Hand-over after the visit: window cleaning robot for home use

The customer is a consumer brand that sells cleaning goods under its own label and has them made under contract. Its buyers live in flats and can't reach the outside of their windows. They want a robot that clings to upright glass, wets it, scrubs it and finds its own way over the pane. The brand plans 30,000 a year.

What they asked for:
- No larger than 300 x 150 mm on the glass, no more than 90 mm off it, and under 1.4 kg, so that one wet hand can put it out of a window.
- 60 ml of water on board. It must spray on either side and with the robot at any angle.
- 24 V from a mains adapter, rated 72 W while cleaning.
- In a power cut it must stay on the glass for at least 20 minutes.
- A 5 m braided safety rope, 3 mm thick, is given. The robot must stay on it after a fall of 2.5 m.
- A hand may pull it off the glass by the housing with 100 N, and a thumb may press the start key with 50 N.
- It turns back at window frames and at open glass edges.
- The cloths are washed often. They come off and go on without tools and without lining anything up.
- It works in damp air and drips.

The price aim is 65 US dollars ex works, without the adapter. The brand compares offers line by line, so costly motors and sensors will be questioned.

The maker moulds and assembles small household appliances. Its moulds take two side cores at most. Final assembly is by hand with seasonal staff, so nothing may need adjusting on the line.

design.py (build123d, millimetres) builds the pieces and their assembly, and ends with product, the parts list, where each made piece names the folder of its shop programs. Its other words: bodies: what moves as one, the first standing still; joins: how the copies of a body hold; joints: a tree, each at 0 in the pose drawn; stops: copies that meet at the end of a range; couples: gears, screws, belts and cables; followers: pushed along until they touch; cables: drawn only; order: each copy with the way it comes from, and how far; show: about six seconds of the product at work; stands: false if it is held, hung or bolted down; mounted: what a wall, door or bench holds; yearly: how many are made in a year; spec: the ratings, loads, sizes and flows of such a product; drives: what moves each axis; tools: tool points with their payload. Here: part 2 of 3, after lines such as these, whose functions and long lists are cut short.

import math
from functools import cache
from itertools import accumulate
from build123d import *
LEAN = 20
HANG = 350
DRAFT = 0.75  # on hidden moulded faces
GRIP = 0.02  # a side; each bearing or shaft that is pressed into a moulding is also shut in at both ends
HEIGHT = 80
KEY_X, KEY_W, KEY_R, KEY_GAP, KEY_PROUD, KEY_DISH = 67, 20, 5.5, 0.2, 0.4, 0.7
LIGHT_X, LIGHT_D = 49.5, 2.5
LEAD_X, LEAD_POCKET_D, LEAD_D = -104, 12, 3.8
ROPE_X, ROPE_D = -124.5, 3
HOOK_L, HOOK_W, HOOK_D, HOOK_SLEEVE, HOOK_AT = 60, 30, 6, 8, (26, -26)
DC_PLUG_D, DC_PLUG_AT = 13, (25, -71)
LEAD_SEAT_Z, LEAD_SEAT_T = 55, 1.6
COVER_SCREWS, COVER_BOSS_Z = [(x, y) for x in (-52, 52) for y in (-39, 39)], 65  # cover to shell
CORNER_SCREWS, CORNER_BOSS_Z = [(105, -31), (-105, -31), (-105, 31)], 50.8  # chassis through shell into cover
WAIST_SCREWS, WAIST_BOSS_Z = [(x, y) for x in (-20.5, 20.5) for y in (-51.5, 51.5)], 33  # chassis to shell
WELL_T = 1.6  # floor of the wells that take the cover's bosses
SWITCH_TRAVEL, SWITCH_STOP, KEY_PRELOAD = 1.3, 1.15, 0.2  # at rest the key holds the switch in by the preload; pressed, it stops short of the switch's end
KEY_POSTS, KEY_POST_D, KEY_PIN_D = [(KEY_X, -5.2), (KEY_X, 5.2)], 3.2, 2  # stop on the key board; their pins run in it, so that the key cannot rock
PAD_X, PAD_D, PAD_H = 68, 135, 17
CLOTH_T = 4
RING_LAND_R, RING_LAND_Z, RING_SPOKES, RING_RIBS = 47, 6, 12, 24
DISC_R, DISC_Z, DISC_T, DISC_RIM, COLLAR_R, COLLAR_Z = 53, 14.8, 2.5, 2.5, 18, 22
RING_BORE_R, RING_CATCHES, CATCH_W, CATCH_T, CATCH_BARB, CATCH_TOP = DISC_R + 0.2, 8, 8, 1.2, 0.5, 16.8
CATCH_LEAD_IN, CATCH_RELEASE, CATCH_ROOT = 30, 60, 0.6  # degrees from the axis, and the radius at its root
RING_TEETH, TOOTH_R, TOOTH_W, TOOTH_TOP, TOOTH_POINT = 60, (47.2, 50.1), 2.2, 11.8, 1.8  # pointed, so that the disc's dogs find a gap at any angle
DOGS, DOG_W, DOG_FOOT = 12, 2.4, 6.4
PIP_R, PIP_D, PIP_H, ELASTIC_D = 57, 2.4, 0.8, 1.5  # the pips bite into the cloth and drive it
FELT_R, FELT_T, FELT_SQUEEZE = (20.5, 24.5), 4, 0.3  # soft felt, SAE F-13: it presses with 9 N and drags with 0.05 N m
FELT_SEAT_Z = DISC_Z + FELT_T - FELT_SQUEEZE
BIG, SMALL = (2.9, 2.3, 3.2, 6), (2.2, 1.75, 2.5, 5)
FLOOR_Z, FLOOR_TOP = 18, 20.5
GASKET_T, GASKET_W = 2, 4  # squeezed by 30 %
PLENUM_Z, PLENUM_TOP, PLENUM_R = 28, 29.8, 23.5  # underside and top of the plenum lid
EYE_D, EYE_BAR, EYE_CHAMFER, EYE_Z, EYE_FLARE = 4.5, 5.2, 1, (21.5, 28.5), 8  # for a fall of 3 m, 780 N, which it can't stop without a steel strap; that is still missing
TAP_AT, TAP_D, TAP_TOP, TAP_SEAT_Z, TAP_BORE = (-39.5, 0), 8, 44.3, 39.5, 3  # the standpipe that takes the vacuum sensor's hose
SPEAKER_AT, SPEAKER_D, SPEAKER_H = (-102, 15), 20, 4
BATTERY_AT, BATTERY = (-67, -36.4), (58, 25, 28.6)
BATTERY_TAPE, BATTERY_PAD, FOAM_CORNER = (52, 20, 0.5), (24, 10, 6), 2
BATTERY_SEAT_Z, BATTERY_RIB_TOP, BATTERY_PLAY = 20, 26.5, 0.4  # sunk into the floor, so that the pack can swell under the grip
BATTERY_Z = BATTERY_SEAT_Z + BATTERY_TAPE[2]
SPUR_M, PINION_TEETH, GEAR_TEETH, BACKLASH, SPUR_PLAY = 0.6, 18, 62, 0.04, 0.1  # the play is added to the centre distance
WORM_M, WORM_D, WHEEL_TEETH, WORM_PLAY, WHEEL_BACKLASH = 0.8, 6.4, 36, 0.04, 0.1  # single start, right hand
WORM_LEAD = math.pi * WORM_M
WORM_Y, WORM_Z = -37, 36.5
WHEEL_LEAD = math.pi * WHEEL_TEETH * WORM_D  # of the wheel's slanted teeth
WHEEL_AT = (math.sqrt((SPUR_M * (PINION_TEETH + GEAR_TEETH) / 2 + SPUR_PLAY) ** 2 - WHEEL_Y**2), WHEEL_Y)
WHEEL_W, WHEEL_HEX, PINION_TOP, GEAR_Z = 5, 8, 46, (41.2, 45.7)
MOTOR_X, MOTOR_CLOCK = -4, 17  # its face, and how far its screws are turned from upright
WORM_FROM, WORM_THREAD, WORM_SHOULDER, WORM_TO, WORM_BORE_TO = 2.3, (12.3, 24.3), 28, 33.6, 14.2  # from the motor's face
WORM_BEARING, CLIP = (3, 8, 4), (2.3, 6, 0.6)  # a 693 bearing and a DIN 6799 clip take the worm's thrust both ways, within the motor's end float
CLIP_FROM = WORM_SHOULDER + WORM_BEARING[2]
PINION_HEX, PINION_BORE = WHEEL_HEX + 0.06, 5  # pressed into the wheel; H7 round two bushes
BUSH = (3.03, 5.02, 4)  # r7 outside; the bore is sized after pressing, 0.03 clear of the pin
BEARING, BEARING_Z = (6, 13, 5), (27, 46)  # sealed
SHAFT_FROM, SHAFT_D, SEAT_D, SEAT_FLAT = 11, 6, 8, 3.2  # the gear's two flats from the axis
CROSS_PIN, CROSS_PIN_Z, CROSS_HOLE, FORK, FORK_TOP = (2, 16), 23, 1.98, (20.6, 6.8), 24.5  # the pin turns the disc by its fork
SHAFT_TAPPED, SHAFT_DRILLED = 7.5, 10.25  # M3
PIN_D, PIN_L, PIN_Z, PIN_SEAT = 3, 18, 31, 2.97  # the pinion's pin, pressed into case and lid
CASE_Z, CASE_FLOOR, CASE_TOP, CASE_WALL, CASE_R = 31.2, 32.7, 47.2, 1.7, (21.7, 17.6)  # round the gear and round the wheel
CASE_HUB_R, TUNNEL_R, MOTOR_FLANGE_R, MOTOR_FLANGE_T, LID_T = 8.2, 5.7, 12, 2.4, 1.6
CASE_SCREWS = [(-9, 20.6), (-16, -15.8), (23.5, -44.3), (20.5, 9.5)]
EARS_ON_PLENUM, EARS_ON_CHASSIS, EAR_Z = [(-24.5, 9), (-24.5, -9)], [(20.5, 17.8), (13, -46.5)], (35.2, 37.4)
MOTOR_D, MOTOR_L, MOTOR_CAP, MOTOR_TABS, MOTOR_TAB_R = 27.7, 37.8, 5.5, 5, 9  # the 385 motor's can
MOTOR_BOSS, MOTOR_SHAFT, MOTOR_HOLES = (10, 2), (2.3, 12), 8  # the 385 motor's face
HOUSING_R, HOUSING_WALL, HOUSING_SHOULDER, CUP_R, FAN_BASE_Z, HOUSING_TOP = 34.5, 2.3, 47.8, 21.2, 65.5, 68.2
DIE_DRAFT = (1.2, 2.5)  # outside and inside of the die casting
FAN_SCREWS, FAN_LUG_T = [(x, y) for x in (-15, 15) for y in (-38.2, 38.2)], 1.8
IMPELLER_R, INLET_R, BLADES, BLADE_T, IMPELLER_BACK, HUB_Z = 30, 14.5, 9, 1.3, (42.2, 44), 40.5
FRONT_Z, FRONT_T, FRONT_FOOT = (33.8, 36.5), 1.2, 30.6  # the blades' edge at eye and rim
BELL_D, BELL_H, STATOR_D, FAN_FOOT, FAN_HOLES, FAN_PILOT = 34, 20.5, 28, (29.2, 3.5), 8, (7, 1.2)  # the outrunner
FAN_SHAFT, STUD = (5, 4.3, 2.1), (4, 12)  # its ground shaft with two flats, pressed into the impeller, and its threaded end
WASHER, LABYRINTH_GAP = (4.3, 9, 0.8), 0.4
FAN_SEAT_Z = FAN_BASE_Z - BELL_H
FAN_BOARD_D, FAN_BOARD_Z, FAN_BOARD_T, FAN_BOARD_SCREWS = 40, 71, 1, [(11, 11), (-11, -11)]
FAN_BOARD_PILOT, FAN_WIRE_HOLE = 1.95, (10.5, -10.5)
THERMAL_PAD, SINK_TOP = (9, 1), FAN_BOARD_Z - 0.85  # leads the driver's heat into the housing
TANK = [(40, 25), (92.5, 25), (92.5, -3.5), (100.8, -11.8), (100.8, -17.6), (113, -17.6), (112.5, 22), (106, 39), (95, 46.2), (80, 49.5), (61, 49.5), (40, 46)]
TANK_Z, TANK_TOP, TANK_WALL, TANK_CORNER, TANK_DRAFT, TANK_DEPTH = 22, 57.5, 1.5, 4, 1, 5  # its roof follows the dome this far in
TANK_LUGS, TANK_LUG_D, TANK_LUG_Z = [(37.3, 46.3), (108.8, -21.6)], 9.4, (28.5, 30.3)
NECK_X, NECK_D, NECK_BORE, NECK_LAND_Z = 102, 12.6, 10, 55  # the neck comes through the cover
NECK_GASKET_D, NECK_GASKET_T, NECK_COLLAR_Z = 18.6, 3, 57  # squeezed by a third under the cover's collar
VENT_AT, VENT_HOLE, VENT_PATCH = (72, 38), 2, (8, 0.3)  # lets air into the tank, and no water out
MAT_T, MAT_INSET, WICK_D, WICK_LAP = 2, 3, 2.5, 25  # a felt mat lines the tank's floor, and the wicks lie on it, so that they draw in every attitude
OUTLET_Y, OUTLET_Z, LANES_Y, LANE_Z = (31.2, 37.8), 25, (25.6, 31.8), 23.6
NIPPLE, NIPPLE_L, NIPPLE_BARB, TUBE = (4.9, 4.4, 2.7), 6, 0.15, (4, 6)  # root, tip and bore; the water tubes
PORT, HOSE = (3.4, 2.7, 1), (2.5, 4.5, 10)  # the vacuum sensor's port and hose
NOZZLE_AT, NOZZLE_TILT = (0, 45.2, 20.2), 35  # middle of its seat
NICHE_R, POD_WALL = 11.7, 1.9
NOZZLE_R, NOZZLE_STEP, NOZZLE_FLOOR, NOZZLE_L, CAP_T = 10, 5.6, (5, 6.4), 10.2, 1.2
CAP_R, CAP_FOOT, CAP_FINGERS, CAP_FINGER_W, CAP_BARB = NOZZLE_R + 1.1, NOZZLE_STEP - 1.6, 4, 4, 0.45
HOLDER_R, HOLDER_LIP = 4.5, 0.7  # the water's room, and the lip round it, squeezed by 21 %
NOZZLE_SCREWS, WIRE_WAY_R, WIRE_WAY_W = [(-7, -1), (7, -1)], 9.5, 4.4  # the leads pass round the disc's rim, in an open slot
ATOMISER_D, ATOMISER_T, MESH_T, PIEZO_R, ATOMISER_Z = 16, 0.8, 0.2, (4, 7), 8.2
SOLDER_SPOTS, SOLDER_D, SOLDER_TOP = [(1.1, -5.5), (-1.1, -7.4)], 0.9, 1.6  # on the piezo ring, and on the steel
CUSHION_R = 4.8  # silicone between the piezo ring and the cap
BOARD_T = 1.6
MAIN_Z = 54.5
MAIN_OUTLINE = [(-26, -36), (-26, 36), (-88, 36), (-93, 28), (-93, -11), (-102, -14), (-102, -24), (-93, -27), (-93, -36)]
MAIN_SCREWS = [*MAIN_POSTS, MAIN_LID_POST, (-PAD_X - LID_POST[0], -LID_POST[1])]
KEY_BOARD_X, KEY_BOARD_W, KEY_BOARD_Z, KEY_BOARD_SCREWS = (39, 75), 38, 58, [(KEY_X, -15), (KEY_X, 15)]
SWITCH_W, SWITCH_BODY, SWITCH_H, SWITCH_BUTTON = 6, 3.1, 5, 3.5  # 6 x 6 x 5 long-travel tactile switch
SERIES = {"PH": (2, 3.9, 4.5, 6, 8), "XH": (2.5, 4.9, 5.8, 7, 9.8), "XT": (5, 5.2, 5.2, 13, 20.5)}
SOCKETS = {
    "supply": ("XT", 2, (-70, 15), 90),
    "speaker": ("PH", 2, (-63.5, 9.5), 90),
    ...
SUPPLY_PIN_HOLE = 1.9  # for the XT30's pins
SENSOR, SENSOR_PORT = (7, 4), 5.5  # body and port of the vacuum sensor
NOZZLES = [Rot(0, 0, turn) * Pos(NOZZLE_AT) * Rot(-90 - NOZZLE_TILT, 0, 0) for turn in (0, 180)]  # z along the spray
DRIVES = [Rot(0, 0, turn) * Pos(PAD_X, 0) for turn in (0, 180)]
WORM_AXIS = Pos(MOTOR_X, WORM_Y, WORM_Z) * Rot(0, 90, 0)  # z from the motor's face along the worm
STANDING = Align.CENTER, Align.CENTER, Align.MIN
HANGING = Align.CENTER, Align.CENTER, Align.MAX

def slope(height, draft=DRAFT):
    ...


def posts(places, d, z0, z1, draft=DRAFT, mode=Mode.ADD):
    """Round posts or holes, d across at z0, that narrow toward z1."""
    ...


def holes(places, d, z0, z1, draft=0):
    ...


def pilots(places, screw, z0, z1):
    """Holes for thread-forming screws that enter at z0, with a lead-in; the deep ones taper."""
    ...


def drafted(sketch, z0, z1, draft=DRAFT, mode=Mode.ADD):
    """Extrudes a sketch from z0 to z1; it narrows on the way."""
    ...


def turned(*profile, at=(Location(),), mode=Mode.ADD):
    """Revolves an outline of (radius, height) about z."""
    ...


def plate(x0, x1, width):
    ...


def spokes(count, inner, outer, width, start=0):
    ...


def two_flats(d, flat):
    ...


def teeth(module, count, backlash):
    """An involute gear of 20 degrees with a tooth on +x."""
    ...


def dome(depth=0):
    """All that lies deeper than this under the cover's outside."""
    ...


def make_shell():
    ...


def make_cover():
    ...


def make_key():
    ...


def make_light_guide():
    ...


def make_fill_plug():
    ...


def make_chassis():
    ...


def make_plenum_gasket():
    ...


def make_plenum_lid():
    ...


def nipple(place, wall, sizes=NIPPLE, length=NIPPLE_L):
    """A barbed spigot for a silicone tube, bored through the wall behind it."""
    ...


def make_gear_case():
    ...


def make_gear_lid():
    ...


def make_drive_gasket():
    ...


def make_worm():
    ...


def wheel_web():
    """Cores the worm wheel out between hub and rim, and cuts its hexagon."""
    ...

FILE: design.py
def make_worm_wheel():
    twist = 360 * WHEEL_W / WHEEL_LEAD
    section = Pos(0, 0, -WHEEL_W / 2) * Rot(0, 0, -twist / 2) * teeth(WORM_M, WHEEL_TEETH, WHEEL_BACKLASH)
    with BuildPart() as wheel:
        add(Solid.extrude_linear_with_rotation(section, (0, 0, -WHEEL_W / 2), (0, 0, WHEEL_W), twist))
        wheel_web()
    return wheel.part


def make_pinion():
    step = WORM_Z + WHEEL_W / 2
    with BuildPart() as pinion:
        extrude(Pos(0, 0, step) * teeth(SPUR_M, PINION_TEETH, BACKLASH), amount=PINION_TOP - step)
        with BuildSketch(Plane.XY.offset(step)):
            RegularPolygon(PINION_HEX / 2, 6, major_radius=False)
        extrude(amount=-WHEEL_W)
        holes([(0, 0)], PINION_BORE, step - WHEEL_W, PINION_TOP)
    return pinion.part


def gear_bore():
    return two_flats(SEAT_D + 0.05, SEAT_FLAT + 0.05)


def make_output_gear():
    with BuildPart() as gear:
        with BuildSketch(Plane.XY.offset(GEAR_Z[0])):
            add(teeth(SPUR_M, GEAR_TEETH, BACKLASH))
            add(gear_bore(), mode=Mode.SUBTRACT)
        extrude(amount=GEAR_Z[1] - GEAR_Z[0])
    return gear.part


def make_output_shaft():
    r, seat, low, top = SHAFT_D / 2, SEAT_D / 2, BEARING_Z[0] + BEARING[2], BEARING_Z[1] + BEARING[2]
    with BuildPart() as shaft:
        turned((0, SHAFT_FROM), (r - 0.4, SHAFT_FROM), (r, SHAFT_FROM + 0.4), (r, low), (seat, low), (seat, BEARING_Z[1] - 0.3), (seat - 0.3, BEARING_Z[1]),
               (r, BEARING_Z[1]), (r, top - 0.4), (r - 0.4, top), (0, top))
        with Locations((0, 0, GEAR_Z[0])), PolarLocations(SEAT_FLAT, 2):
            Box(SEAT_D, SEAT_D, BEARING_Z[1] - GEAR_Z[0], align=(Align.MIN, Align.CENTER, Align.MIN), mode=Mode.SUBTRACT)
        with Locations((0, 0, CROSS_PIN_Z)):
            Cylinder(CROSS_HOLE / 2, SEAT_D, rotation=(0, 90, 0), mode=Mode.SUBTRACT)
        turned((0, 0), (1.5, 0), (1.5, SHAFT_TAPPED), (1.25, SHAFT_TAPPED), (1.25, SHAFT_DRILLED - 0.75), (0, SHAFT_DRILLED), at=[Pos(0, 0, SHAFT_FROM)], mode=Mode.SUBTRACT)
    return shaft.part


# ==== Pads

def pointed_teeth(count, inner, outer, width, root, tip, start=0):
    """Radial teeth that run from the height root to a point at the height tip."""
    shoulder = tip - math.copysign(TOOTH_POINT, tip - root)
    flank = [(width / 2, root), (width / 2 - slope(shoulder - root), shoulder), (0.1, tip)]
    with BuildPart(mode=Mode.PRIVATE) as tooth:
        with BuildSketch(Plane.YZ.offset(inner)):
            Polygon(*flank, *((-y, z) for y, z in flank[::-1]), align=None)
        extrude(amount=outer - inner, dir=(1, 0, 0))
        drafted(plate(inner, outer, 2 * width), root, tip, mode=Mode.INTERSECT)
    add([place * tooth.part for place in PolarLocations(0, count, start)])


def make_drive_disc():
    web, hub, rim = DISC_Z - DISC_T, SHAFT_D / 2 + 2.3, DISC_R - DISC_RIM
    with BuildSketch() as fork:
        RectangleRounded(*FORK, 1.5)
    with BuildSketch() as slot:
        Rectangle(CROSS_PIN[1] + 0.6, CROSS_PIN[0] + 0.2)
    with BuildSketch() as pockets:  # core the fork out beside the hub
        add(slot.sketch)
        Rectangle(2 * hub, 2 * hub, mode=Mode.SUBTRACT)
    with BuildPart() as disc:
        turned((COLLAR_R - 1.8, web), (rim - 0.1, web), (rim, RING_LAND_Z), (DISC_R - 0.5, RING_LAND_Z), (DISC_R - slope(DISC_Z - RING_LAND_Z, 0.6), RING_LAND_Z + 0.8), (DISC_R, DISC_Z),
               (COLLAR_R, DISC_Z), (COLLAR_R - 0.1, COLLAR_Z - 0.5), (COLLAR_R - 0.6, COLLAR_Z), (COLLAR_R - 1.65, COLLAR_Z))
        turned((0, SHAFT_FROM - 2), (hub - 0.1, SHAFT_FROM - 2), (hub, web), (hub - 0.15, FORK_TOP), (0, FORK_TOP))
        drafted(fork.sketch, web, FORK_TOP)
        drafted(spokes(6, hub - 1, COLLAR_R - 1, 2), web, COLLAR_Z - 1)
        drafted(spokes(DOGS // 2, COLLAR_R - 1, TOOTH_R[0] + 1, 1.5), web, DOG_FOOT + TOOTH_POINT + 0.3)  # ribs, out to every second dog
        pointed_teeth(DOGS, TOOTH_R[0] + 0.2, rim + 0.5, DOG_W, web, DOG_FOOT)
        holes([(0, 0)], SHAFT_D + 0.1, SHAFT_FROM, FORK_TOP)
        holes([(0, 0)], SHAFT_D + 1.1, FORK_TOP, FORK_TOP - 0.5, 45)
        drafted(slot.sketch, FORK_TOP, CROSS_PIN_Z - CROSS_PIN[0] / 2 - 0.3, 0.6, Mode.SUBTRACT)
        drafted(pockets.sketch, FORK_TOP, web + 2, 0.6, Mode.SUBTRACT)
        holes([(0, 0)], 3.4, SHAFT_FROM - 2, SHAFT_FROM)
    return disc.part


CATCHES = [Rot(0, 0, 360 * k / RING_CATCHES + 180 / RING_RIBS) for k in range(RING_CATCHES)]  # each between two ribs


@cache
def catch_window():
    """The room under a catch's barb, open toward the cloth; its roof is the ramp that lets the disc go."""
    ramp = math.radians(CATCH_RELEASE)
    with BuildPart() as window:
        drafted(plate(DISC_R - CATCH_BARB - 0.6, RING_BORE_R + 0.1, CATCH_W + 0.4), CLOTH_T, CATCH_TOP)
        split(bisect_by=Plane((DISC_R, 0, DISC_Z), z_dir=(math.cos(ramp), 0, math.sin(ramp))), keep=Keep.BOTTOM)
    return window.part


def pad_catch():
    """A finger 9 mm long that bends by 1.1 % over the disc's rim: the eight go on with 40 N, hold 125 N, and peel off with 35 N."""
    tip, back, lead_in = DISC_R - CATCH_BARB, RING_BORE_R + 0.1 + CATCH_T, math.radians(CATCH_LEAD_IN)
    with BuildPart() as catch:
        drafted(plate(tip - 0.2, back, CATCH_W), RING_LAND_Z, CATCH_TOP)
        split(bisect_by=Plane((tip, 0, DISC_Z + CATCH_BARB / math.tan(math.radians(CATCH_RELEASE))), z_dir=(-math.cos(lead_in), 0, math.sin(lead_in))), keep=Keep.BOTTOM)
        with BuildSketch(Plane.XZ):  # the radius at its root
            with Locations((back - 0.1, RING_LAND_Z)):
                Rectangle(CATCH_ROOT + 0.1, CATCH_ROOT, align=(Align.MIN, Align.MIN))
            with Locations((back + CATCH_ROOT, RING_LAND_Z + CATCH_ROOT)):
                Circle(CATCH_ROOT + 0.01, mode=Mode.SUBTRACT)
        extrude(amount=CATCH_W / 2 - 0.1, both=True)
        add(catch_window(), mode=Mode.SUBTRACT)
    return catch.part


def make_pad_ring():
    middle, edge, top, catch = PAD_H / 2, PAD_H / 2 - CLOTH_T, PAD_H - CLOTH_T, pad_catch()
    centre, bore = PAD_D / 2 - PAD_H / 2, RING_BORE_R
    with BuildPart() as pad_ring:
        with BuildSketch(Plane.XZ):
            with BuildLine():
                rim = CenterArc((centre, middle), edge, -90, 140)
                Polyline(rim @ 1, (centre + 1.8, (rim @ 1).Y), (centre + 1.7, RING_LAND_Z), (bore + 1.5, RING_LAND_Z), (bore + 1.4, top), (bore + 0.7, top),
                         (bore + 0.1, top - 1), (bore, RING_LAND_Z), (RING_LAND_R + 0.05, RING_LAND_Z), (RING_LAND_R, CLOTH_T), rim @ 0)
            make_face()
        revolve(axis=Axis.Z)
        drafted(spokes(RING_RIBS, bore + 1, centre + 2.2, 1.3), RING_LAND_Z, top - 2)
        drafted(spokes(RING_CATCHES, bore - 1, bore + 3, CATCH_W + 3, 180 / RING_RIBS), top, RING_LAND_Z, mode=Mode.SUBTRACT)
        add([place * catch_window() for place in CATCHES], mode=Mode.SUBTRACT)
        add([place * catch for place in CATCHES])
        with BuildSketch(Plane.XY.offset(CLOTH_T)):  # the grid that holds the cloth flat
            for r in (30, 13):
                Circle(r + 1)
                Circle(r - 1, mode=Mode.SUBTRACT)
            add(spokes(RING_SPOKES, 13, RING_LAND_R + 1, 2.4))
        extrude(amount=RING_LAND_Z - CLOTH_T)
        pointed_teeth(RING_TEETH, *TOOTH_R, TOOTH_W, RING_LAND_Z, TOOTH_TOP, 180 / RING_TEETH)
        posts([tuple(p.position)[:2] for p in PolarLocations(PIP_R, RING_RIBS)], PIP_D, CLOTH_T, CLOTH_T - PIP_H, 40)
    return pad_ring.part


def make_cloth():
    centre, middle = PAD_D / 2 - PAD_H / 2, PAD_H / 2
    with BuildPart() as cloth:
        with BuildSketch(Plane.XZ):
            with BuildLine():
                outside = CenterArc((centre, middle), middle, -90, 180)
                inside = CenterArc((centre, middle), middle - CLOTH_T, -90, 180)
                Polyline(outside @ 0, (0, 0), (0, CLOTH_T), inside @ 0)
                hem = JernArc(inside @ 1, inside % 1, CLOTH_T, -90)
                Line(outside @ 1, hem @ 1)
            make_face()
        revolve(axis=Axis.Z)
    return cloth.part


def make_hem_elastic():
    """Stretched, it draws the cloth's hem in behind the ring's rim."""
    inward = CLOTH_T * math.sqrt(0.5)
    with BuildPart() as cord:
        with Locations((0, 0, PAD_H - inward)):
            Torus(PAD_D / 2 - PAD_H / 2 - inward, ELASTIC_D / 2)
    return cord.part


def make_rotary_seal():
    with BuildPart() as felt:
        with BuildSketch():
            Circle(FELT_R[1])
            Circle(FELT_R[0], mode=Mode.SUBTRACT)
        extrude(amount=FELT_T)
    return felt.part


# ==== Fan

def fan_housing_casting():
    outside, inside = DIE_DRAFT
    inner, cup, under = HOUSING_R - HOUSING_WALL, CUP_R - HOUSING_WALL, HOUSING_SHOULDER - HOUSING_WALL
    with BuildPart() as housing:
        with BuildSketch(Plane.XZ) as section:
            Polygon((inner, PLENUM_TOP), (HOUSING_R, PLENUM_TOP), (HOUSING_R - slope(HOUSING_SHOULDER - PLENUM_TOP, outside), HOUSING_SHOULDER), (CUP_R, HOUSING_SHOULDER),
                    (CUP_R - slope(HOUSING_TOP - HOUSING_SHOULDER, outside), HOUSING_TOP), (0, HOUSING_TOP), (0, FAN_BASE_Z), (cup - slope(FAN_BASE_Z - under, inside), FAN_BASE_Z),
                    (cup, under), (inner - slope(under - PLENUM_TOP, inside), under), align=None)
            fillet(section.vertices().filter_by(lambda v: v.X > 1 and v.Z + v.Y > PLENUM_TOP + 1), 0.8)
        revolve(axis=Axis.Z)
        with BuildSketch(mode=Mode.PRIVATE) as feet:
            for x, y in FAN_SCREWS:
                SlotCenterPoint((x * 0.9, y * 0.9), (x, y), 7)
            Circle(HOUSING_R - 1.2, mode=Mode.SUBTRACT)
        drafted(feet.sketch, PLENUM_TOP, PLENUM_TOP + FAN_LUG_T, inside)
        with BuildSketch(mode=Mode.PRIVATE) as windows:  # the exhaust, toward both flanks
            Circle(inner - 1.8)
            Circle(CUP_R + 1.5, mode=Mode.SUBTRACT)
            add(spokes(2, 0, HOUSING_R, 30), mode=Mode.SUBTRACT)
            add(spokes(6, 0, HOUSING_R, 3.5, 30), mode=Mode.SUBTRACT)
            fillet(windows.vertices(), 1.2)
        drafted(windows.sketch, HOUSING_SHOULDER, under, 6, Mode.SUBTRACT)
        posts(FAN_BOARD_SCREWS, SMALL[3] + 0.6, HOUSING_TOP, FAN_BOARD_Z, 5)
        holes(FAN_SCREWS, BIG[2] + 0.5, PLENUM_TOP + FAN_LUG_T, PLENUM_TOP, 6)
        holes([tuple(p.position)[:2] for p in PolarLocations(FAN_HOLES, 4)], 3.9, HOUSING_TOP, FAN_BASE_Z, 6)
        posts([(0, 0)], THERMAL_PAD[0] + 0.6, HOUSING_TOP, SINK_TOP, 5)
        holes([(0, 0)], FAN_PILOT[0] + 0.05 + 2 * slope(FAN_PILOT[1], inside), FAN_BASE_Z, FAN_BASE_Z + FAN_PILOT[1] + 0.7, inside)  # centres the motor
        holes([FAN_WIRE_HOLE, (-FAN_WIRE_HOLE[0], -FAN_WIRE_HOLE[1])], 5.2, HOUSING_TOP, FAN_BASE_Z, 6)  # for the leads and the motor's cooling air
    return housing.part


def make_fan_housing():
    with BuildPart() as housing:
        add(fan_housing_casting())
        holes(FAN_BOARD_SCREWS, FAN_BOARD_PILOT, FAN_BOARD_Z, FAN_BASE_Z - 1)
    return housing.part


def make_impeller():
    """With its front welded on, it is pressed on the rotor and balanced there to grade G6.3."""
    eye, pilot = INLET_R + FRONT_T, FRONT_Z[0] - 1.2
    with BuildSketch() as blades:  # curved backward
        with BuildLine(mode=Mode.PRIVATE):
            camber = ThreePointArc(*(Vector(r, 0).rotate(Axis.Z, -a) for r, a in ((11, 0), (20.5, 36), (IMPELLER_R - 1, 60))))
        with PolarLocations(0, BLADES):
            SlotArc(camber, BLADE_T)
    with BuildPart() as impeller:
        drafted(blades.sketch, IMPELLER_BACK[0], pilot, 0.6)
        turned((INLET_R - 0.05, pilot - 1), (INLET_R - 0.05, FRONT_Z[0]), (eye, FRONT_Z[0]), (IMPELLER_R, FRONT_Z[1]), (IMPELLER_R, pilot - 1), mode=Mode.SUBTRACT)
        turned((0, HUB_Z), (5.5, HUB_Z), (8, IMPELLER_BACK[0]), (IMPELLER_R, IMPELLER_BACK[0]), (IMPELLER_R, IMPELLER_BACK[1]), (7, IMPELLER_BACK[1]), (6.5, FAN_SEAT_Z), (0, FAN_SEAT_Z))
        drafted(two_flats(FAN_SHAFT[0] - 2 * GRIP, FAN_SHAFT[2]), HUB_Z, FAN_SEAT_Z, 0, Mode.SUBTRACT)
        holes([(0, 0)], FAN_SHAFT[0] + 0.6, FAN_SEAT_Z, FAN_SEAT_Z - 0.7, 45)
    return impeller.part


def make_impeller_front():
    eye = INLET_R + FRONT_T
    with BuildPart() as front:
        turned((INLET_R + 0.05, FRONT_FOOT), (eye - 0.05, FRONT_FOOT), (eye, FRONT_Z[0] - FRONT_T), (IMPELLER_R, FRONT_Z[1] - FRONT_T), (IMPELLER_R, FRONT_Z[1]),
               (eye, FRONT_Z[0]), (INLET_R, FRONT_Z[0]))
    return front.part


# ==== Tank and nozzles

def tank_plan(inset):
    with BuildSketch() as plan:
        Polygon(*TANK, align=None)
        fillet(plan.vertices(), TANK_CORNER)
        if inset:
            offset(amount=-inset)
    return plan.sketch


@cache
def tank_room(wall=TANK_WALL):
    with BuildPart() as room:
        drafted(tank_plan(wall), TANK_Z, TANK_TOP - wall, TANK_DRAFT)
        add(dome(TANK_DEPTH + wall), mode=Mode.INTERSECT)
        land = Pos(NECK_X, NECK_GASKET_D / 2 + 1 + wall - PAD_X / 2) * plate(-PAD_X / 2, PAD_X / 2, PAD_X)  # flat round the neck, for the gasket
        drafted(land, TANK_TOP, NECK_LAND_Z - wall, TANK_DRAFT, Mode.SUBTRACT)
    return room.part


OUTLETS = [Pos(TANK[0][0] + slope(OUTLET_Z - TANK_Z, TANK_DRAFT), y, OUTLET_Z) * Rot(0, -90, 0) for y in OUTLET_Y]


def make_tank():
    with BuildPart() as neck:
        posts([(NECK_X, 0)], NECK_D, NECK_LAND_Z - 1, HEIGHT)
        add(dome(0.2), mode=Mode.INTERSECT)
    with BuildPart() as tank:
        add(tank_room(0))
        add(neck.part)
        posts(TANK_LUGS, TANK_LUG_D, TANK_Z, TANK_LUG_Z[1])
        add(tank_room(), mode=Mode.SUBTRACT)
        holes(TANK_LUGS, BIG[3] + 0.5, TANK_Z, TANK_LUG_Z[0], DRAFT)
        holes(TANK_LUGS, BIG[2], *TANK_LUG_Z)
        holes([(NECK_X, 0)], NECK_BORE + 0.15, NECK_LAND_Z - TANK_WALL, HEIGHT, 0.6)
        holes([VENT_AT], VENT_HOLE, TANK_TOP - TANK_WALL, TANK_TOP)
        for place in OUTLETS:
            nipple(place, TANK_WALL + 0.1)
    return tank.part


def make_tank_floor():
    with BuildPart() as floor:
        with BuildSketch(Plane.XY.offset(FLOOR_TOP)):
            add(tank_plan(0))
            with Locations(*TANK_LUGS):
                Circle(BIG[3] / 2 + 0.3, mode=Mode.SUBTRACT)
        extrude(amount=TANK_Z - FLOOR_TOP)
        with BuildSketch(Plane.XY.offset(TANK_Z)):  # a tongue that locates the weld
            add(tank_plan(TANK_WALL + 0.05))
            add(tank_plan(TANK_WALL + 1.25), mode=Mode.SUBTRACT)
        extrude(amount=1.2)
    return floor.part


def make_tank_mat():
    with BuildPart() as mat:
        extrude(tank_plan(MAT_INSET), amount=MAT_T, dir=(0, 0, 1))
    return mat.part


def make_neck_gasket():
    with BuildPart() as gasket:
        with BuildSketch():
            Circle(NECK_GASKET_D / 2)
            Circle(NECK_D / 2, mode=Mode.SUBTRACT)
        extrude(amount=NECK_GASKET_T)
    return gasket.part


def wire_way(inner, z0, z1):
    """The slot for the atomiser's leads, open to the outside."""
    with BuildPart(mode=Mode.PRIVATE) as slot:
        drafted(Rot(0, 0, -90) * plate(inner, CAP_R, WIRE_WAY_W), z0, z1)
    return slot.part


def body_wire_way():
    return wire_way(WIRE_WAY_R - 2, 0, NOZZLE_L)


def make_nozzle_body():
    back, pocket = NOZZLE_R - 0.6, NOZZLE_R - 1.2
    with BuildPart() as body:
        turned((back - 1.3, 0), (back - 0.1, 0), (back, NOZZLE_STEP), (NOZZLE_R, NOZZLE_STEP), (NOZZLE_R - 0.05, NOZZLE_L - 0.5), (NOZZLE_R - 0.4, NOZZLE_L - 0.1),
               (pocket + 0.05, NOZZLE_L - 0.1), (pocket, NOZZLE_FLOOR[1]), (0, NOZZLE_FLOOR[1]), (0, NOZZLE_FLOOR[0]), (back - 1.4, NOZZLE_FLOOR[0]))
        posts(NOZZLE_SCREWS, 4.4, NOZZLE_FLOOR[0], 0)
        pilots(NOZZLE_SCREWS, SMALL, 0, NOZZLE_FLOOR[0] + 0.3)
        nipple(Pos(0, 0, NOZZLE_FLOOR[0]) * Rot(180, 0, 0), 0.2)
        holes([(0, 0)], NIPPLE[2], NOZZLE_FLOOR[0] + 0.2, NOZZLE_FLOOR[1], 10)  # grips the wick, so that it stays against the mesh
        add(body_wire_way(), mode=Mode.SUBTRACT)
    return body.part


def make_nozzle_holder():
    r, foot, seat = NOZZLE_R - 1.2, NOZZLE_FLOOR[1], ATOMISER_Z
    with BuildPart() as holder:
        turned((HOLDER_R, foot - HOLDER_LIP), (HOLDER_R + 0.6, foot - HOLDER_LIP), (HOLDER_R + 1, foot), (r, foot), (r, NOZZLE_L - 0.1), (ATOMISER_D / 2, NOZZLE_L - 0.1),
               (ATOMISER_D / 2, seat), (HOLDER_R, seat))
        add(wire_way(HOLDER_R, NOZZLE_L, seat), mode=Mode.SUBTRACT)
    return holder.part


def make_nozzle_cushion():
    """With the holder it keeps the disc in silicone on both faces; its gap clears the solder spots."""
    steel, piezo, rim = ATOMISER_Z + MESH_T, ATOMISER_Z + ATOMISER_T, ATOMISER_D / 2
    with BuildPart() as cushion:
        turned((CUSHION_R, piezo), (PIEZO_R[1] + 0.05, piezo), (PIEZO_R[1] + 0.1, steel), (rim, steel), (rim, NOZZLE_L), (CUSHION_R, NOZZLE_L))
        add(wire_way(1, NOZZLE_L, ATOMISER_Z), mode=Mode.SUBTRACT)
    return cushion.part


@cache
def cap_windows():
    """Through the cap's face, one over each barb; the mould's blades form the barbs through them."""
    face, ledge = NOZZLE_L + CAP_T, NOZZLE_STEP - 0.05
    with BuildSketch() as plan:
        Circle(NOZZLE_R + 0.1 + slope(face - ledge))
        Circle(NOZZLE_R - CAP_BARB - 0.55, mode=Mode.SUBTRACT)
        add(spokes(CAP_FINGERS, 1, CAP_R, CAP_FINGER_W + 0.6, 45), mode=Mode.INTERSECT)
    with BuildPart() as windows:
        drafted(plan.sketch, face, ledge)
    return windows.part


def make_nozzle_cap():
    bore, outer, face, foot, barb = NOZZLE_R + 0.1, CAP_R, NOZZLE_L + CAP_T, CAP_FOOT, NOZZLE_R - CAP_BARB
    with BuildSketch() as slits:
        add(spokes(CAP_FINGERS, barb - 1.5, outer + 1, CAP_FINGER_W + 2.8, 45))
        add(spokes(CAP_FINGERS, barb - 2, outer + 2, CAP_FINGER_W, 45), mode=Mode.SUBTRACT)
    with BuildSketch() as plain:
        Circle(bore + 0.2)
        add(spokes(CAP_FINGERS, barb - 2, outer, CAP_FINGER_W + 1.4, 45), mode=Mode.SUBTRACT)
    with BuildPart() as cap:  # four fingers snap over the body with 60 N
        turned((3, NOZZLE_L), (bore - 0.05, NOZZLE_L), (bore, NOZZLE_STEP - 0.05), (barb, NOZZLE_STEP - 0.05), (barb, NOZZLE_STEP - 0.4),
               (bore + 0.1, foot), (outer, foot), (outer - 0.1, face - 0.6), (outer - 0.7, face), (4.5, face), (3, NOZZLE_L + 0.5))
        drafted(plain.sketch, foot, NOZZLE_STEP, 0, Mode.SUBTRACT)
        drafted(slits.sketch, foot, NOZZLE_L - 0.5, 1.5, Mode.SUBTRACT)
        add(cap_windows(), mode=Mode.SUBTRACT)
    return cap.part


def feed_route(side, nozzle_end, tank_end):
    """Corners of the way from a height on a nozzle's axis to a place on the axis of its outlet; the right one runs through the corridor."""
    on_axis = lambda z: (NOZZLES[side] * Pos(0, 0, z)).position
    knee, lane, outlet = on_axis((NOZZLE_AT[2] - LANE_Z) / math.sin(math.radians(NOZZLE_TILT))), LANES_Y[1 - side], OUTLET_Y[1 - side]
    turn = [knee, (0, lane, LANE_Z)] if side else [on_axis(-7), (9, lane, LANE_Z)]
    return [on_axis(nozzle_end), *turn, (20.5 + 2 * side, lane, LANE_Z), (28.5 + 2 * side, outlet, OUTLET_Z), (tank_end, outlet, OUTLET_Z)]


def swept(corners, d, bore=0):
    with BuildPart() as line:
        with BuildLine() as path:
            FilletPolyline(*corners, radius=8)
        with BuildSketch(Plane(path.line @ 0, z_dir=path.line % 0)):
            Circle(d / 2)
            if bore:
                Circle(bore / 2, mode=Mode.SUBTRACT)
        sweep()
    return line.part


def make_tube(side):
    return swept(feed_route(side, NOZZLE_FLOOR[0] - 1, TANK[0][0] - 1), TUBE[1], TUBE[0])


def make_wick(side):
    """Runs in the tube from the tank's mat to the back of the mesh."""
    return swept(feed_route(side, ATOMISER_Z, TANK[0][0] + WICK_LAP), WICK_D)


def make_pressure_tube():
    with BuildPart() as tube:
        with BuildSketch(Plane.XY.offset(MAIN_Z - SENSOR[1] - 0.5)):
            Circle(HOSE[1] / 2)
            Circle(HOSE[0] / 2, mode=Mode.SUBTRACT)
        extrude(amount=-HOSE[2])
    return tube.part


def make_battery_tape():
    with BuildPart() as tape:
        with BuildSketch():
            RectangleRounded(*BATTERY_TAPE[:2], FOAM_CORNER)
        extrude(amount=BATTERY_TAPE[2])
    return tape.part


def make_battery_pad():
    with BuildPart() as pad:  # squeezed between battery and main board
        with BuildSketch():
            RectangleRounded(*BATTERY_PAD[:2], FOAM_CORNER)
        extrude(amount=BATTERY_PAD[2])
    return pad.part


# ==== Boards, bare

def make_main_board():
    with BuildPart() as board:
        with BuildSketch() as outline:
            Polygon(*MAIN_OUTLINE, align=None)
            fillet(outline.vertices(), 1.5)
        extrude(amount=BOARD_T, dir=(0, 0, 1))
        holes(MAIN_SCREWS, SMALL[2], 0, BOARD_T)
        x, y = SOCKETS["supply"][2]
        holes([(x, y + side * SERIES["XT"][0] / 2) for side in (-1, 1)], SUPPLY_PIN_HOLE, 0, BOARD_T)
    return board.part


def make_fan_board():
    with BuildPart() as board:
        Cylinder(FAN_BOARD_D / 2, FAN_BOARD_T, align=STANDING)
        holes(FAN_BOARD_SCREWS, SMALL[2], 0, FAN_BOARD_T)
    return board.part


def make_key_board():
    with BuildPart() as board:
        with BuildSketch():
            with Locations((sum(KEY_BOARD_X) / 2, 0)):
                RectangleRounded(KEY_BOARD_X[1] - KEY_BOARD_X[0], KEY_BOARD_W, 3)
        extrude(amount=BOARD_T)
        holes(KEY_BOARD_SCREWS, SMALL[2], 0, BOARD_T)
        holes(KEY_POSTS, KEY_PIN_D + 0.2, 0, BOARD_T)
    return board.part


# ==== Bought parts

def make_pan_screw(d, length, head_d, head_h, point):
    with BuildPart() as screw:
        turned((0, -length), (d / 2 - (0.4 * d if point else 0.35), -length), (d / 2, -length + (0.8 * d if point else 0.35)), (d / 2, 0), (head_d / 2, 0),
               (head_d / 2, head_h / 2), (head_d / 3, head_h), (0, head_h))
        drafted(spokes(4, 0, d / 2, d / 5), head_h, head_h * 0.4, 0, Mode.SUBTRACT)
    return screw.part


def make_motor_screw():
    with BuildPart() as screw:
        turned((0, -5), (0.95, -5), (1.25, -4.7), (1.25, 0), (2.25, 0), (2.25, 2.25), (2.05, 2.5), (0, 2.5))
        with BuildSketch(Plane.XY.offset(2.5)):
            RegularPolygon(1, 6, major_radius=False)
        extrude(amount=-1.4, mode=Mode.SUBTRACT)
    return screw.part


def make_lock_nut():
    with BuildPart() as nut:
        with BuildSketch():
            RegularPolygon(3.5, 6, major_radius=False)
        extrude(amount=3.2)
        posts([(0, 0)], 6.6, 3.2, 5, 15)
        holes([(0, 0)], STUD[0], 0, 5)
    return nut.part


def make_disc(d, thickness, hole=0):
    with BuildPart() as disc:
        Cylinder(d / 2, thickness, align=STANDING)
        if hole:
            holes([(0, 0)], hole, 0, thickness)
    return disc.part


def make_clip():
    groove, outside, thickness = CLIP
    with BuildPart() as clip:
        add(make_disc(outside, thickness, groove))
        drafted(plate(0, outside, 0.85 * groove), 0, thickness, 0, Mode.SUBTRACT)
    return clip.part


def make_sleeve(bore, outside, length):
    """A bush, a ring of a bearing or, without a bore, a pin."""
    a, b = bore / 2, outside / 2
    with BuildPart() as sleeve:
        turned((a, 0), (b - 0.2, 0), (b, 0.2), (b, length - 0.2), (b - 0.2, length), (a, length))
    return sleeve.part


def make_drive_motor():
    with BuildPart() as motor:
        Cylinder(MOTOR_D / 2, MOTOR_L - MOTOR_CAP, align=HANGING)
        fillet(motor.faces().sort_by(Axis.Z)[-1].edges(), 0.9)
        posts([(0, 0)], MOTOR_D - 1, MOTOR_CAP - MOTOR_L, -MOTOR_L, 0)  # end cap
        posts([(0, 0)], MOTOR_BOSS[0], MOTOR_BOSS[1], -MOTOR_L - MOTOR_TABS / 2, 0)  # front and rear bearing
        with Locations((-MOTOR_TAB_R, 0, -MOTOR_L), (MOTOR_TAB_R, 0, -MOTOR_L)):
            Box(0.4, 2.8, MOTOR_TABS, align=HANGING)  # terminals
        holes([(0, 0)], MOTOR_SHAFT[0] + 0.04, -3, MOTOR_BOSS[1])
        holes([(-MOTOR_HOLES, 0), (MOTOR_HOLES, 0)], 2.5, -3.5, 0)
    return motor.part


def make_drive_motor_shaft():
    with BuildPart() as shaft:
        posts([(0, 0)], MOTOR_SHAFT[0], -2.9, MOTOR_SHAFT[1], 0)
        chamfer(shaft.edges().group_by(Axis.Z)[-1], 0.2)
    return shaft.part

def make_fan_motor_base():
    with BuildPart() as base:
        with BuildSketch():
            Circle(FAN_FOOT[0] / 2)
            with PolarLocations(FAN_FOOT[0] / 2, 4, 45):
                Circle(5, mode=Mode.SUBTRACT)
        extrude(amount=FAN_FOOT[1])
        Cylinder(5.6, BELL_H - 3, align=STANDING)  # bearing tube
        Cylinder(FAN_PILOT[0] / 2, FAN_PILOT[1], align=HANGING)
        holes([tuple(p.position)[:2] for p in PolarLocations(FAN_HOLES, 4)], 3, 0, FAN_FOOT[1])
        holes([(0, 0)], 5.8, 0, BELL_H)
    return base.part


def make_fan_motor_stator():
    with BuildPart() as stator:
        with Locations((0, 0, (FAN_FOOT[1] + BELL_H - 2.6) / 2)):
            Cylinder(STATOR_D / 2, 6.5)  # the steel teeth
            Cylinder(STATOR_D / 2 - 1, BELL_H - FAN_FOOT[1] - 3.4)  # the coils
            Cylinder(5.6, BELL_H, mode=Mode.SUBTRACT)
        drafted(spokes(6, 7.6, STATOR_D, 2.2), 0, BELL_H, 0, Mode.SUBTRACT)
    return stator.part


def make_fan_motor_rotor():
    with BuildPart() as rotor:
        turned((STATOR_D / 2 + 0.25, FAN_FOOT[1] + 0.5), (BELL_D / 2, FAN_FOOT[1] + 0.5), (BELL_D / 2, BELL_H - 1.6), (BELL_D / 2 - 0.6, BELL_H - 1), (6.5, BELL_H - 1),
               (6.5, BELL_H), (0, BELL_H), (0, 0.5), (2.8, 0.5), (2.8, BELL_H - 2.5), (STATOR_D / 2 + 0.25, BELL_H - 2.5))
        holes([tuple(p.position)[:2] for p in PolarLocations(10.5, 6, 30)], 6, BELL_H - 2.5, BELL_H)  # air windows
        drafted(two_flats(FAN_SHAFT[0], FAN_SHAFT[2]), BELL_H, BELL_H + FAN_SHAFT[1], 0)
        posts([(0, 0)], STUD[0], BELL_H, BELL_H + STUD[1], 0)
    return rotor.part


def make_battery():
    with BuildPart() as pack:  # four pouch cells and their protection board, in shrink sleeve
        Box(*BATTERY, align=STANDING)
        fillet(pack.edges(), 1.5)
    return pack.part


def make_speaker():
    r = SPEAKER_D / 2
    with BuildPart() as speaker:
        turned((r - 1.6, 0), (r, 0), (r, 1), (r - 1.9, 1), (7.5, 2.5), (5, 2.5), (5, SPEAKER_H), (0, SPEAKER_H), (0, 0.8), (3.6, 1.4), (r - 1.6, 0.5))
        with Locations((0, -6.3, 2.5)):
            Box(4, 1.8, 0.6, align=STANDING)  # solder pads
    return speaker.part


def make_atomiser():
    r = ATOMISER_D / 2
    with BuildPart() as disc:  # steel mesh with a piezo ring on it
        turned((0, 0), (r, 0), (r, MESH_T), (PIEZO_R[1], MESH_T), (PIEZO_R[1], ATOMISER_T), (PIEZO_R[0], ATOMISER_T), (PIEZO_R[0], MESH_T), (0, MESH_T))
        posts(SOLDER_SPOTS, SOLDER_D, MESH_T, SOLDER_TOP, 0)
    return disc.part


def make_vacuum_sensor():
    with BuildPart() as sensor:
        Box(SENSOR[0], SENSOR[0], SENSOR[1], align=STANDING)
        nipple(Pos(0, 0, SENSOR[1]), 1, PORT, SENSOR_PORT)
    return sensor.part


def make_switch_body():
    with BuildPart() as body:
        Box(SWITCH_W, SWITCH_W, SWITCH_BODY, align=STANDING)
        with GridLocations(0, 4, 1, 2):
            Box(7, 0.7, 0.3, align=STANDING)  # terminals
        holes([(0, 0)], SWITCH_BUTTON + 0.2, 0.5, SWITCH_BODY)
    return body.part


def make_switch_button():
    with BuildPart() as button:
        posts([(0, 0)], SWITCH_BUTTON, 0.7 + SWITCH_TRAVEL, SWITCH_H - KEY_PRELOAD, 0)
    return button.part


def make_socket(series, pins):
    pitch, ends, width, height, _ = SERIES[series]
    length, floor = pitch * (pins - 1) + ends, max(1.5, height - 5.5)
    with BuildPart() as socket:
        Box(length, width, height, align=STANDING)
        with Locations((0, 0, floor)):
            Box(length - 1, width - 1, height, align=STANDING, mode=Mode.SUBTRACT)
        with Locations((0, -width / 2, floor + 1)):
            Box(1.4, 1.2, height, align=STANDING, mode=Mode.SUBTRACT)  # keyway
    return socket.part


def make_plug(series, pins):
    pitch, ends, width, height, top = SERIES[series]
    length, floor = pitch * (pins - 1) + ends, max(1.5, height - 5.5)
    with BuildPart() as plug:
        with Locations((0, 0, floor)):
            Box(length - 0.96, width - 0.96, top - floor, align=STANDING)
        with Locations((0, 0, top)):
            Box(length, width, top - height - 0.8, align=HANGING)  # grip
        with Locations((0, 0.3 - width / 2, floor + 1.5)):
            Box(1.2, 0.6, top - floor - 1.5, align=STANDING)  # key
    return plug.part


def make_strain_relief():
    with BuildPart() as bushing:
        turned((0, -7.2), (3.1, -7.2), (4.5, -LEAD_SEAT_T - 0.1), (3.9, -LEAD_SEAT_T - 0.1), (3.9, 0), (0, 0))
        Box(12, 7.1, 16, mode=Mode.INTERSECT)
        with BuildSketch():
            Circle(5.5)
            Rectangle(11, 9.7, mode=Mode.INTERSECT)
        extrude(amount=4.8)
        fillet(bushing.faces().sort_by(Axis.Z)[-1].edges(), 0.8)
        holes([(0, 0)], LEAD_D, -7.2, 4.8)
        Box(12, 0.3, 7.2, align=HANGING, mode=Mode.SUBTRACT)  # split between the halves
    return bushing.part


def make_rope_knot():
    """The rope's end: a turn round the eye's bar, and the knot that closes it."""
    turn = (EYE_BAR + ROPE_D + 0.6) / 2
    with BuildSketch(Plane.XZ) as loop:
        RectangleRounded(2 * turn, EYE_Z[1] - EYE_Z[0] + ROPE_D + 0.4, ROPE_D * 0.75)
    path = loop.sketch.wire()
    with BuildPart() as knot:
        with BuildSketch(Plane(path @ 0, z_dir=path % 0)):
            Circle(ROPE_D / 2)
        sweep(path=path)
        for x in (turn + 1.4, turn + 3.4):
            with Locations(Pos(-x, 0, 0.5) * Rot(0, 90, 0)):
                Torus(ROPE_D / 2 + 0.1, ROPE_D / 2 - 0.2)
    return knot.part


def make_carabiner():
    bend, run = (HOOK_W - HOOK_D) / 2, HOOK_L - HOOK_W
    with BuildPart() as hook:
        with BuildLine() as oval:
            first = Line((-HOOK_W / 2, bend), (-HOOK_W / 2 - run, bend))
            turn = JernArc(first @ 1, first % 1, bend, 180)
            gate = Line(turn @ 1, turn @ 1 + Vector(run, 0))
            JernArc(gate @ 1, gate % 1, bend, 180)
        with BuildSketch(Plane(first @ 0, z_dir=first % 0)):
            Circle(HOOK_D / 2)
        sweep(path=oval.wire())
        with Locations(gate @ 0.5):
            Cylinder(HOOK_SLEEVE / 2, run / 2, rotation=(0, 90, 0))  # the gate's sleeve
    return hook.part


def make_dc_plug():
    r = DC_PLUG_D / 2
    with BuildPart() as plug:  # boot, body, lock nut, and the 5.5 x 2.1 barrel
        turned((0, 0), (2.6, 0), (3.6, 10), (r - 1, 13), (r - 1, 30), (r, 30), (r, 39), (2.75, 39), (2.75, 48.5), (1.05, 48.5), (1.05, 40), (0, 40))
    return plug.part


# ==== Assembly

POSE = Pos(0, 0, HANG) * Rot(0, -LEAN, 0) * Location(Plane((0, 0, 0), x_dir=(0, 0, 1), z_dir=(0, -1, 0)))
FLIP = Rot(180, 0, 0)
KNOT = Pos(ROPE_X, 0, sum(EYE_Z) / 2) * Rot(0, 0, -LEAN) * Pos(-(EYE_D + EYE_BAR) / 2 - 0.3, 0)
MESH = math.degrees(math.atan2(WHEEL_AT[1], WHEEL_AT[0]))  # the gear has a tooth on the line of centres
PINION_PHASE = MESH + 180 / PINION_TEETH  # and the pinion a gap
WHEEL_TOOTH_X = WHEEL_AT[0] + WORM_LEAD * (PINION_PHASE + 90) * WHEEL_TEETH / 360
WORM_PHASE = 90 - 360 * (WHEEL_TOOTH_X - MOTOR_X - WORM_THREAD[0]) / WORM_LEAD  # puts a groove of the worm on that tooth


def heads(places, z, frame=POSE, turn=Location()):
    return [frame * Pos(x, y, z) * turn for x, y in places]


def socket_place(name):
    """A socket's foot, with z toward its plug."""
    series, _, at, angle = SOCKETS[name]
    lying = Pos(0, 0, SERIES[series][2] / 2) * Rot(-90, 0, 0)
    return Pos(*at, MAIN_Z + BOARD_T) * Rot(0, 0, angle) * (lying if series == "XT" else Location())


def sockets(series, pins):
    return [POSE * socket_place(name) for name, row in SOCKETS.items() if row[:2] == (series, pins)]


if __name__ == "__main__":
    drives, nozzles = [POSE * d for d in DRIVES], [POSE * n for n in NOZZLES]
    shafts = [d * Rot(0, 0, MESH) for d in drives]
    pinions = [d * Pos(WHEEL_AT) * Rot(0, 0, PINION_PHASE) for d in drives]
    worms = [d * WORM_AXIS for d in drives]
    motors = [w * Rot(0, 0, MOTOR_CLOCK) for w in worms]
    bearings = [d * Pos(0, 0, z) for d in drives for z in BEARING_Z]
    fan, switch = POSE * Pos(0, 0, FAN_BASE_Z) * FLIP, POSE * Pos(KEY_X, 0, KEY_BOARD_Z + BOARD_T)
    small_screw, big_screw, long_screw = make_pan_screw(2.2, 6.5, 4.2, 1.8, True), make_pan_screw(2.9, 9.5, 5.5, 2.4, True), make_pan_screw(2.9, 16, 5.5, 2.4, True)

    def each(places, piece):
        return [place * piece for place in places]

    assembly = Compound(children=[
        POSE * make_chassis(),  # Chassis-1
        POSE * make_shell(),  # Shell-1
        POSE * make_cover(),  # Cover-1
        POSE * make_key(),  # Key-1
        POSE * Pos(LIGHT_X, 0) * make_light_guide(),  # Light guide-1
        POSE * make_fill_plug(),  # Fill plug-1
        POSE * Pos(0, 0, PLENUM_Z - GASKET_T) * make_plenum_gasket(),  # Plenum gasket-1
        POSE * make_plenum_lid(),  # Plenum lid-1
        *each(drives, make_gear_case()),  # Gear case
        *each(drives, make_gear_lid()),  # Gear lid
        *each([d * Pos(0, 0, PLENUM_TOP) for d in drives], make_drive_gasket()),  # Drive gasket
        *each(motors, make_drive_motor()),  # Drive motor
        *each(motors, make_drive_motor_shaft()),  # Drive motor shaft
        *each([w * Rot(0, 0, WORM_PHASE) for w in worms], make_worm()),  # Worm
        *each([w * Pos(0, 0, WORM_SHOULDER) for w in worms], make_sleeve(WORM_BEARING[0], 4.5, WORM_BEARING[2])),  # Worm bearing inner ring
        *each([w * Pos(0, 0, WORM_SHOULDER) for w in worms], make_sleeve(6.2, *WORM_BEARING[1:])),  # Worm bearing outer ring
        *each([w * Pos(0, 0, CLIP_FROM + 0.02) for w in worms], make_clip()),  # Worm clip
        *each([p * Pos(0, 0, WORM_Z) for p in pinions], make_worm_wheel()),  # Worm wheel
        *each(pinions, make_pinion()),  # Pinion
        *each([p * Pos(0, 0, z) for p in pinions for z in (WORM_Z - WHEEL_W / 2, PINION_TOP - BUSH[2])], make_sleeve(*BUSH)),  # Pinion bush
        *each([p * Pos(0, 0, PIN_Z) for p in pinions], make_sleeve(0, PIN_D, PIN_L)),  # Pinion pin
        *each(shafts, make_output_gear()),  # Output gear
        *each(shafts, make_output_shaft()),  # Output shaft
        *each([s * Pos(-CROSS_PIN[1] / 2, 0, CROSS_PIN_Z) * Rot(0, 90, 0) for s in shafts], make_sleeve(0, *CROSS_PIN)),  # Cross pin
        *each(bearings, make_sleeve(BEARING[0], 8.2, BEARING[2])),  # Bearing inner ring
        *each(bearings, make_sleeve(8.4, *BEARING[1:])),  # Bearing outer ring
        *each([d * Pos(0, 0, FELT_SEAT_Z - FELT_T) for d in drives], make_rotary_seal()),  # Rotary seal
        *each(shafts, make_drive_disc()),  # Drive disc
        *each(shafts, make_pad_ring()),  # Pad ring
        *each(shafts, make_cloth()),  # Cloth
        *each(shafts, make_hem_elastic()),  # Hem elastic
        POSE * make_fan_housing(),  # Fan housing-1
        fan * make_fan_motor_base(),  # Fan motor base-1
        fan * make_fan_motor_stator(),  # Fan motor stator-1
        fan * make_fan_motor_rotor(),  # Fan motor rotor-1
        POSE * make_impeller(),  # Impeller-1
        POSE * make_impeller_front(),  # Impeller front-1
        POSE * Pos(0, 0, HUB_Z) * FLIP * make_disc(*WASHER[1:], WASHER[0]),  # Impeller washer-1
        POSE * Pos(0, 0, HUB_Z - WASHER[2]) * FLIP * make_lock_nut(),  # Impeller nut-1
        POSE * Pos(0, 0, SINK_TOP) * make_disc(*THERMAL_PAD),  # Thermal pad-1
        POSE * Pos(0, 0, FAN_BOARD_Z) * make_fan_board(),  # Fan board-1
        POSE * make_tank(),  # Tank-1
        POSE * make_tank_floor(),  # Tank floor-1
        POSE * Pos(0, 0, TANK_Z) * make_tank_mat(),  # Tank mat-1
        POSE * Pos(*VENT_AT, TANK_TOP) * make_disc(*VENT_PATCH),  # Tank vent-1
        POSE * Pos(NECK_X, 0, NECK_LAND_Z) * make_neck_gasket(),  # Neck gasket-1
        POSE * make_tube(0),  # Left tube-1
        POSE * make_tube(1),  # Right tube-1
        POSE * make_wick(0),  # Left wick-1
        POSE * make_wick(1),  # Right wick-1
        *each(nozzles, make_nozzle_body()),  # Nozzle body
        *each(nozzles, make_nozzle_holder()),  # Nozzle holder
        *each([n * Pos(0, 0, ATOMISER_Z) for n in nozzles], make_atomiser()),  # Atomiser
        *each(nozzles, make_nozzle_cushion()),  # Nozzle cushion
        *each(nozzles, make_nozzle_cap()),  # Nozzle cap
        POSE * Pos(*BATTERY_AT, BATTERY_SEAT_Z) * make_battery_tape(),  # Battery tape-1
        POSE * Pos(*BATTERY_AT, BATTERY_Z) * make_battery(),  # Battery-1
        POSE * Pos(BATTERY_AT[0], BATTERY_AT[1] + 6, BATTERY_Z + BATTERY[2]) * make_battery_pad(),  # Battery pad-1
        POSE * Pos(*SPEAKER_AT, FLOOR_TOP) * make_speaker(),  # Speaker-1
        POSE * Pos(0, 0, MAIN_Z) * make_main_board(),  # Main board-1
        POSE * Pos(*TAP_AT, MAIN_Z) * FLIP * make_vacuum_sensor(),  # Vacuum sensor-1
        POSE * Pos(TAP_AT) * make_pressure_tube(),  # Pressure tube-1
        *each(sockets("XT", 2), make_socket("XT", 2)),  # Supply socket
        *each(sockets("XT", 2), make_plug("XT", 2)),  # Supply plug
        *each(sockets("PH", 2), make_socket("PH", 2)),  # Two-pin socket
        *each(sockets("PH", 2), make_plug("PH", 2)),  # Two-pin plug
        *each(sockets("PH", 3), make_socket("PH", 3)),  # Three-pin socket
        *each(sockets("PH", 3), make_plug("PH", 3)),  # Three-pin plug
        *each(sockets("XH", 3), make_socket("XH", 3)),  # Power socket
        *each(sockets("XH", 3), make_plug("XH", 3)),  # Power plug
        POSE * Pos(0, 0, KEY_BOARD_Z) * make_key_board(),  # Key board-1
        switch * make_switch_body(),  # Key switch-1
        switch * make_switch_button(),  # Key switch button-1
        POSE * Pos(LEAD_X, 0, LEAD_SEAT_Z) * make_strain_relief(),  # Strain relief-1
        POSE * KNOT * make_rope_knot(),  # Rope knot-1
        Pos(*HOOK_AT, HOOK_SLEEVE / 2) * make_carabiner(),  # Carabiner-1
        Pos(*DC_PLUG_AT, DC_PLUG_D / 2) * Rot(0, -90, 0) * make_dc_plug(),  # DC plug-1
        *each([m * Pos(x, 0, MOTOR_FLANGE_T - 0.02) for m in motors for x in (-MOTOR_HOLES, MOTOR_HOLES)], make_motor_screw()),  # Motor screw
        *each([h for d in drives for h in heads(CASE_SCREWS, CASE_TOP + LID_T, d)], small_screw),  # Gear lid screw
        *each([h for d in drives for h in heads(EARS_ON_PLENUM + EARS_ON_CHASSIS, EAR_Z[1], d)], long_screw),  # Drive screw
        *each([s * Pos(0, 0, SHAFT_FROM - 2) * FLIP for s in shafts], make_pan_screw(3, 8, 5.6, 2.4, False)),  # Disc screw
        *each([POSE * Pos(0, 0, HOUSING_TOP) * p for p in PolarLocations(FAN_HOLES, 4)], make_pan_screw(3, 6, 5.6, 2.4, False)),  # Fan motor screw
        *each(heads(FAN_SCREWS, PLENUM_TOP + FAN_LUG_T), big_screw),  # Fan screw
        *each(heads(TANK_LUGS, TANK_LUG_Z[1]), big_screw),  # Tank screw
        *each([h for n in nozzles for h in heads(NOZZLE_SCREWS, -POD_WALL, n, FLIP)], small_screw),  # Nozzle screw
        *each(heads(MAIN_SCREWS, MAIN_Z + BOARD_T), small_screw),  # Main board screw
        *each(heads(FAN_BOARD_SCREWS, FAN_BOARD_Z + FAN_BOARD_T), small_screw),  # Fan board screw
        *each(heads(KEY_BOARD_SCREWS, KEY_BOARD_Z, turn=FLIP), small_screw),  # Key board screw
        *each(heads(COVER_SCREWS, COVER_BOSS_Z - WELL_T, turn=FLIP), small_screw),  # Cover screw
        *each(heads(CORNER_SCREWS, CORNER_BOSS_Z - WELL_T - 2, turn=FLIP) + heads(WAIST_SCREWS, WAIST_BOSS_Z - 2, turn=FLIP), big_screw),  # Body screw
    ])


def made(folder, material, finish, **more):
    return {"folder": folder, "material": material, "finish": finish, **more}


def bought(name, material, finish, grams, **more):
    return {"bought": name, "material": material, "finish": finish, "grams": grams, **more}


def tapped(d, pitch, places, z0, z1, male=False):
    return [{"male": male, "d": d, "pitch": pitch, "from": [x, y, z0], "to": [x, y, z1]} for x, y in places]


BLACK, DARK, WHITE = "#1b1d21 plastic", "#2b2d31 plastic", "#ebe8df plastic"
DRIVE_MOTOR = "brushed DC motor RS-385PH, 24 V, 10000 rpm, 15 mN m continuous, 80 mN m stall, suppressed, knurled shaft"
FAN_MOTOR = "brushless outrunner blower motor, 28 mm stator, 6 slots, 4 poles, 1800 rpm/V, 0.2 ohm a phase, 45 W, ground 5 mm shaft with two flats and an M4 end"
SWITCH = "long-travel tactile switch, 6 x 6 x 5, surface mount, 3.5 N, makes at 1.0 of its 1.3 travel"
A2 = {"material": "stainless steel 304", "finish": "stainless steel"}  # in the damp air from the cloths
THRUST_BEARING = "ball bearing 693-2Z, 3 x 8 x 4"
PIECES = {
    "Chassis": made("chassis", "PC-ABS", DARK),
    "Shell": made("shell", "ABS", "#7d98b3 paint"),
    "Cover": made("cover", "PC-ABS", "#24272d plastic"),
    "Key": made("key", "ABS", "#0b0c0f plastic"),
    "Light guide": made("light_guide", "PC", "#5fe3a6 plastic"),
    "Fill plug": made("fill_plug", "silicone", "#1e2126 rubber"),
    "Plenum gasket": made("plenum_gasket", "foam", "black foam"),
    "Plenum lid": made("plenum_lid", "ABS", "#55595f plastic"),
    "Gear case": made("gear_case", "PA6-GF30", BLACK),
    "Gear lid": made("gear_lid", "PA6-GF30", BLACK),
    "Drive gasket": made("drive_gasket", "foam", "black foam"),
    "Worm": made("worm", "brass C360", "brass"),
    "Worm wheel": made("worm_wheel", "acetal (POM)", WHITE),
    "Pinion": made("pinion", "sintered steel", "steel"),
    "Output gear": made("output_gear", "sintered steel", "steel"),
    "Output shaft": made("output_shaft", "stainless steel 303", "stainless steel", threads=tapped(3, 0.5, [(0, 0)], SHAFT_FROM, SHAFT_FROM + SHAFT_TAPPED)),
    "Rotary seal": made("rotary_seal", "felt", "white felt"),
    "Drive disc": made("drive_disc", "acetal (POM)", DARK),
    "Pad ring": made("pad_ring", "ABS", BLACK),
    "Cloth": made("cloth", "fabric", "#8b8789 fabric"),  # microfibre pile, stretched over a block; its hem is sewn round the elastic
    "Fan housing": made("fan_housing", "aluminium A380", "aluminium"),  # also the motor's heat sink
    "Impeller": made("impeller", "PA6-GF30", WHITE),
    "Impeller front": made("impeller_front", "PA6-GF30", WHITE),
    "Tank": made("tank", "copolyester", "clear"),
    "Tank floor": made("tank_floor", "copolyester", "clear"),
    "Tank mat": made("tank_mat", "felt", "white felt"),  # wetting polyester felt
    "Neck gasket": made("neck_gasket", "foam", "black foam"),  # closed cells
    "Nozzle body": made("nozzle_body", "ABS", DARK),
    "Nozzle holder": made("nozzle_holder", "silicone", "#62c6bd rubber"),
    "Nozzle cushion": made("nozzle_cushion", "silicone", "#62c6bd rubber"),
    "Nozzle cap": made("nozzle_cap", "acetal (POM)", "#c3ccd6 plastic"),
    "Battery tape": made("battery_tape", "foam", "black foam"),
    "Battery pad": made("battery_pad", "foam", "black foam"),
    "Main board": made("main_board", "FR4", "green"),
    "Fan board": made("fan_board", "FR4", "green"),
    "Key board": made("key_board", "FR4", "green"),
    "Drive motor": bought(DRIVE_MOTOR, "steel", "zinc steel", 80, threads=tapped(2.5, 0.45, [(-MOTOR_HOLES, 0), (MOTOR_HOLES, 0)], 0, -3)),
    "Drive motor shaft": bought(DRIVE_MOTOR, "steel", "steel", 0.5),
    "Worm bearing inner ring": bought(THRUST_BEARING, "bearing steel", "steel", 0.25),
    "Worm bearing outer ring": bought(THRUST_BEARING, "bearing steel", "steel", 0.6),
    "Worm clip": {"bought": "DIN6799 2.3"},
    "Pinion bush": bought("oil-filled bronze bush 3 x 5 x 4, pressed in over a 3.03 sizing mandrel", "sintered bronze", "bronze", 0.33),
    "Pinion pin": bought("hardened and ground dowel pin 3 h6 x 18, steel", "steel", "steel", 1),
    "Cross pin": bought("hardened stainless dowel pin 2 m6 x 16, ISO 8734 C1", "stainless steel 420", "stainless steel", 0.4),
    "Bearing inner ring": {"bought": "BEARING 686"},
    "Bearing outer ring": {"bought": "BEARING 686"},
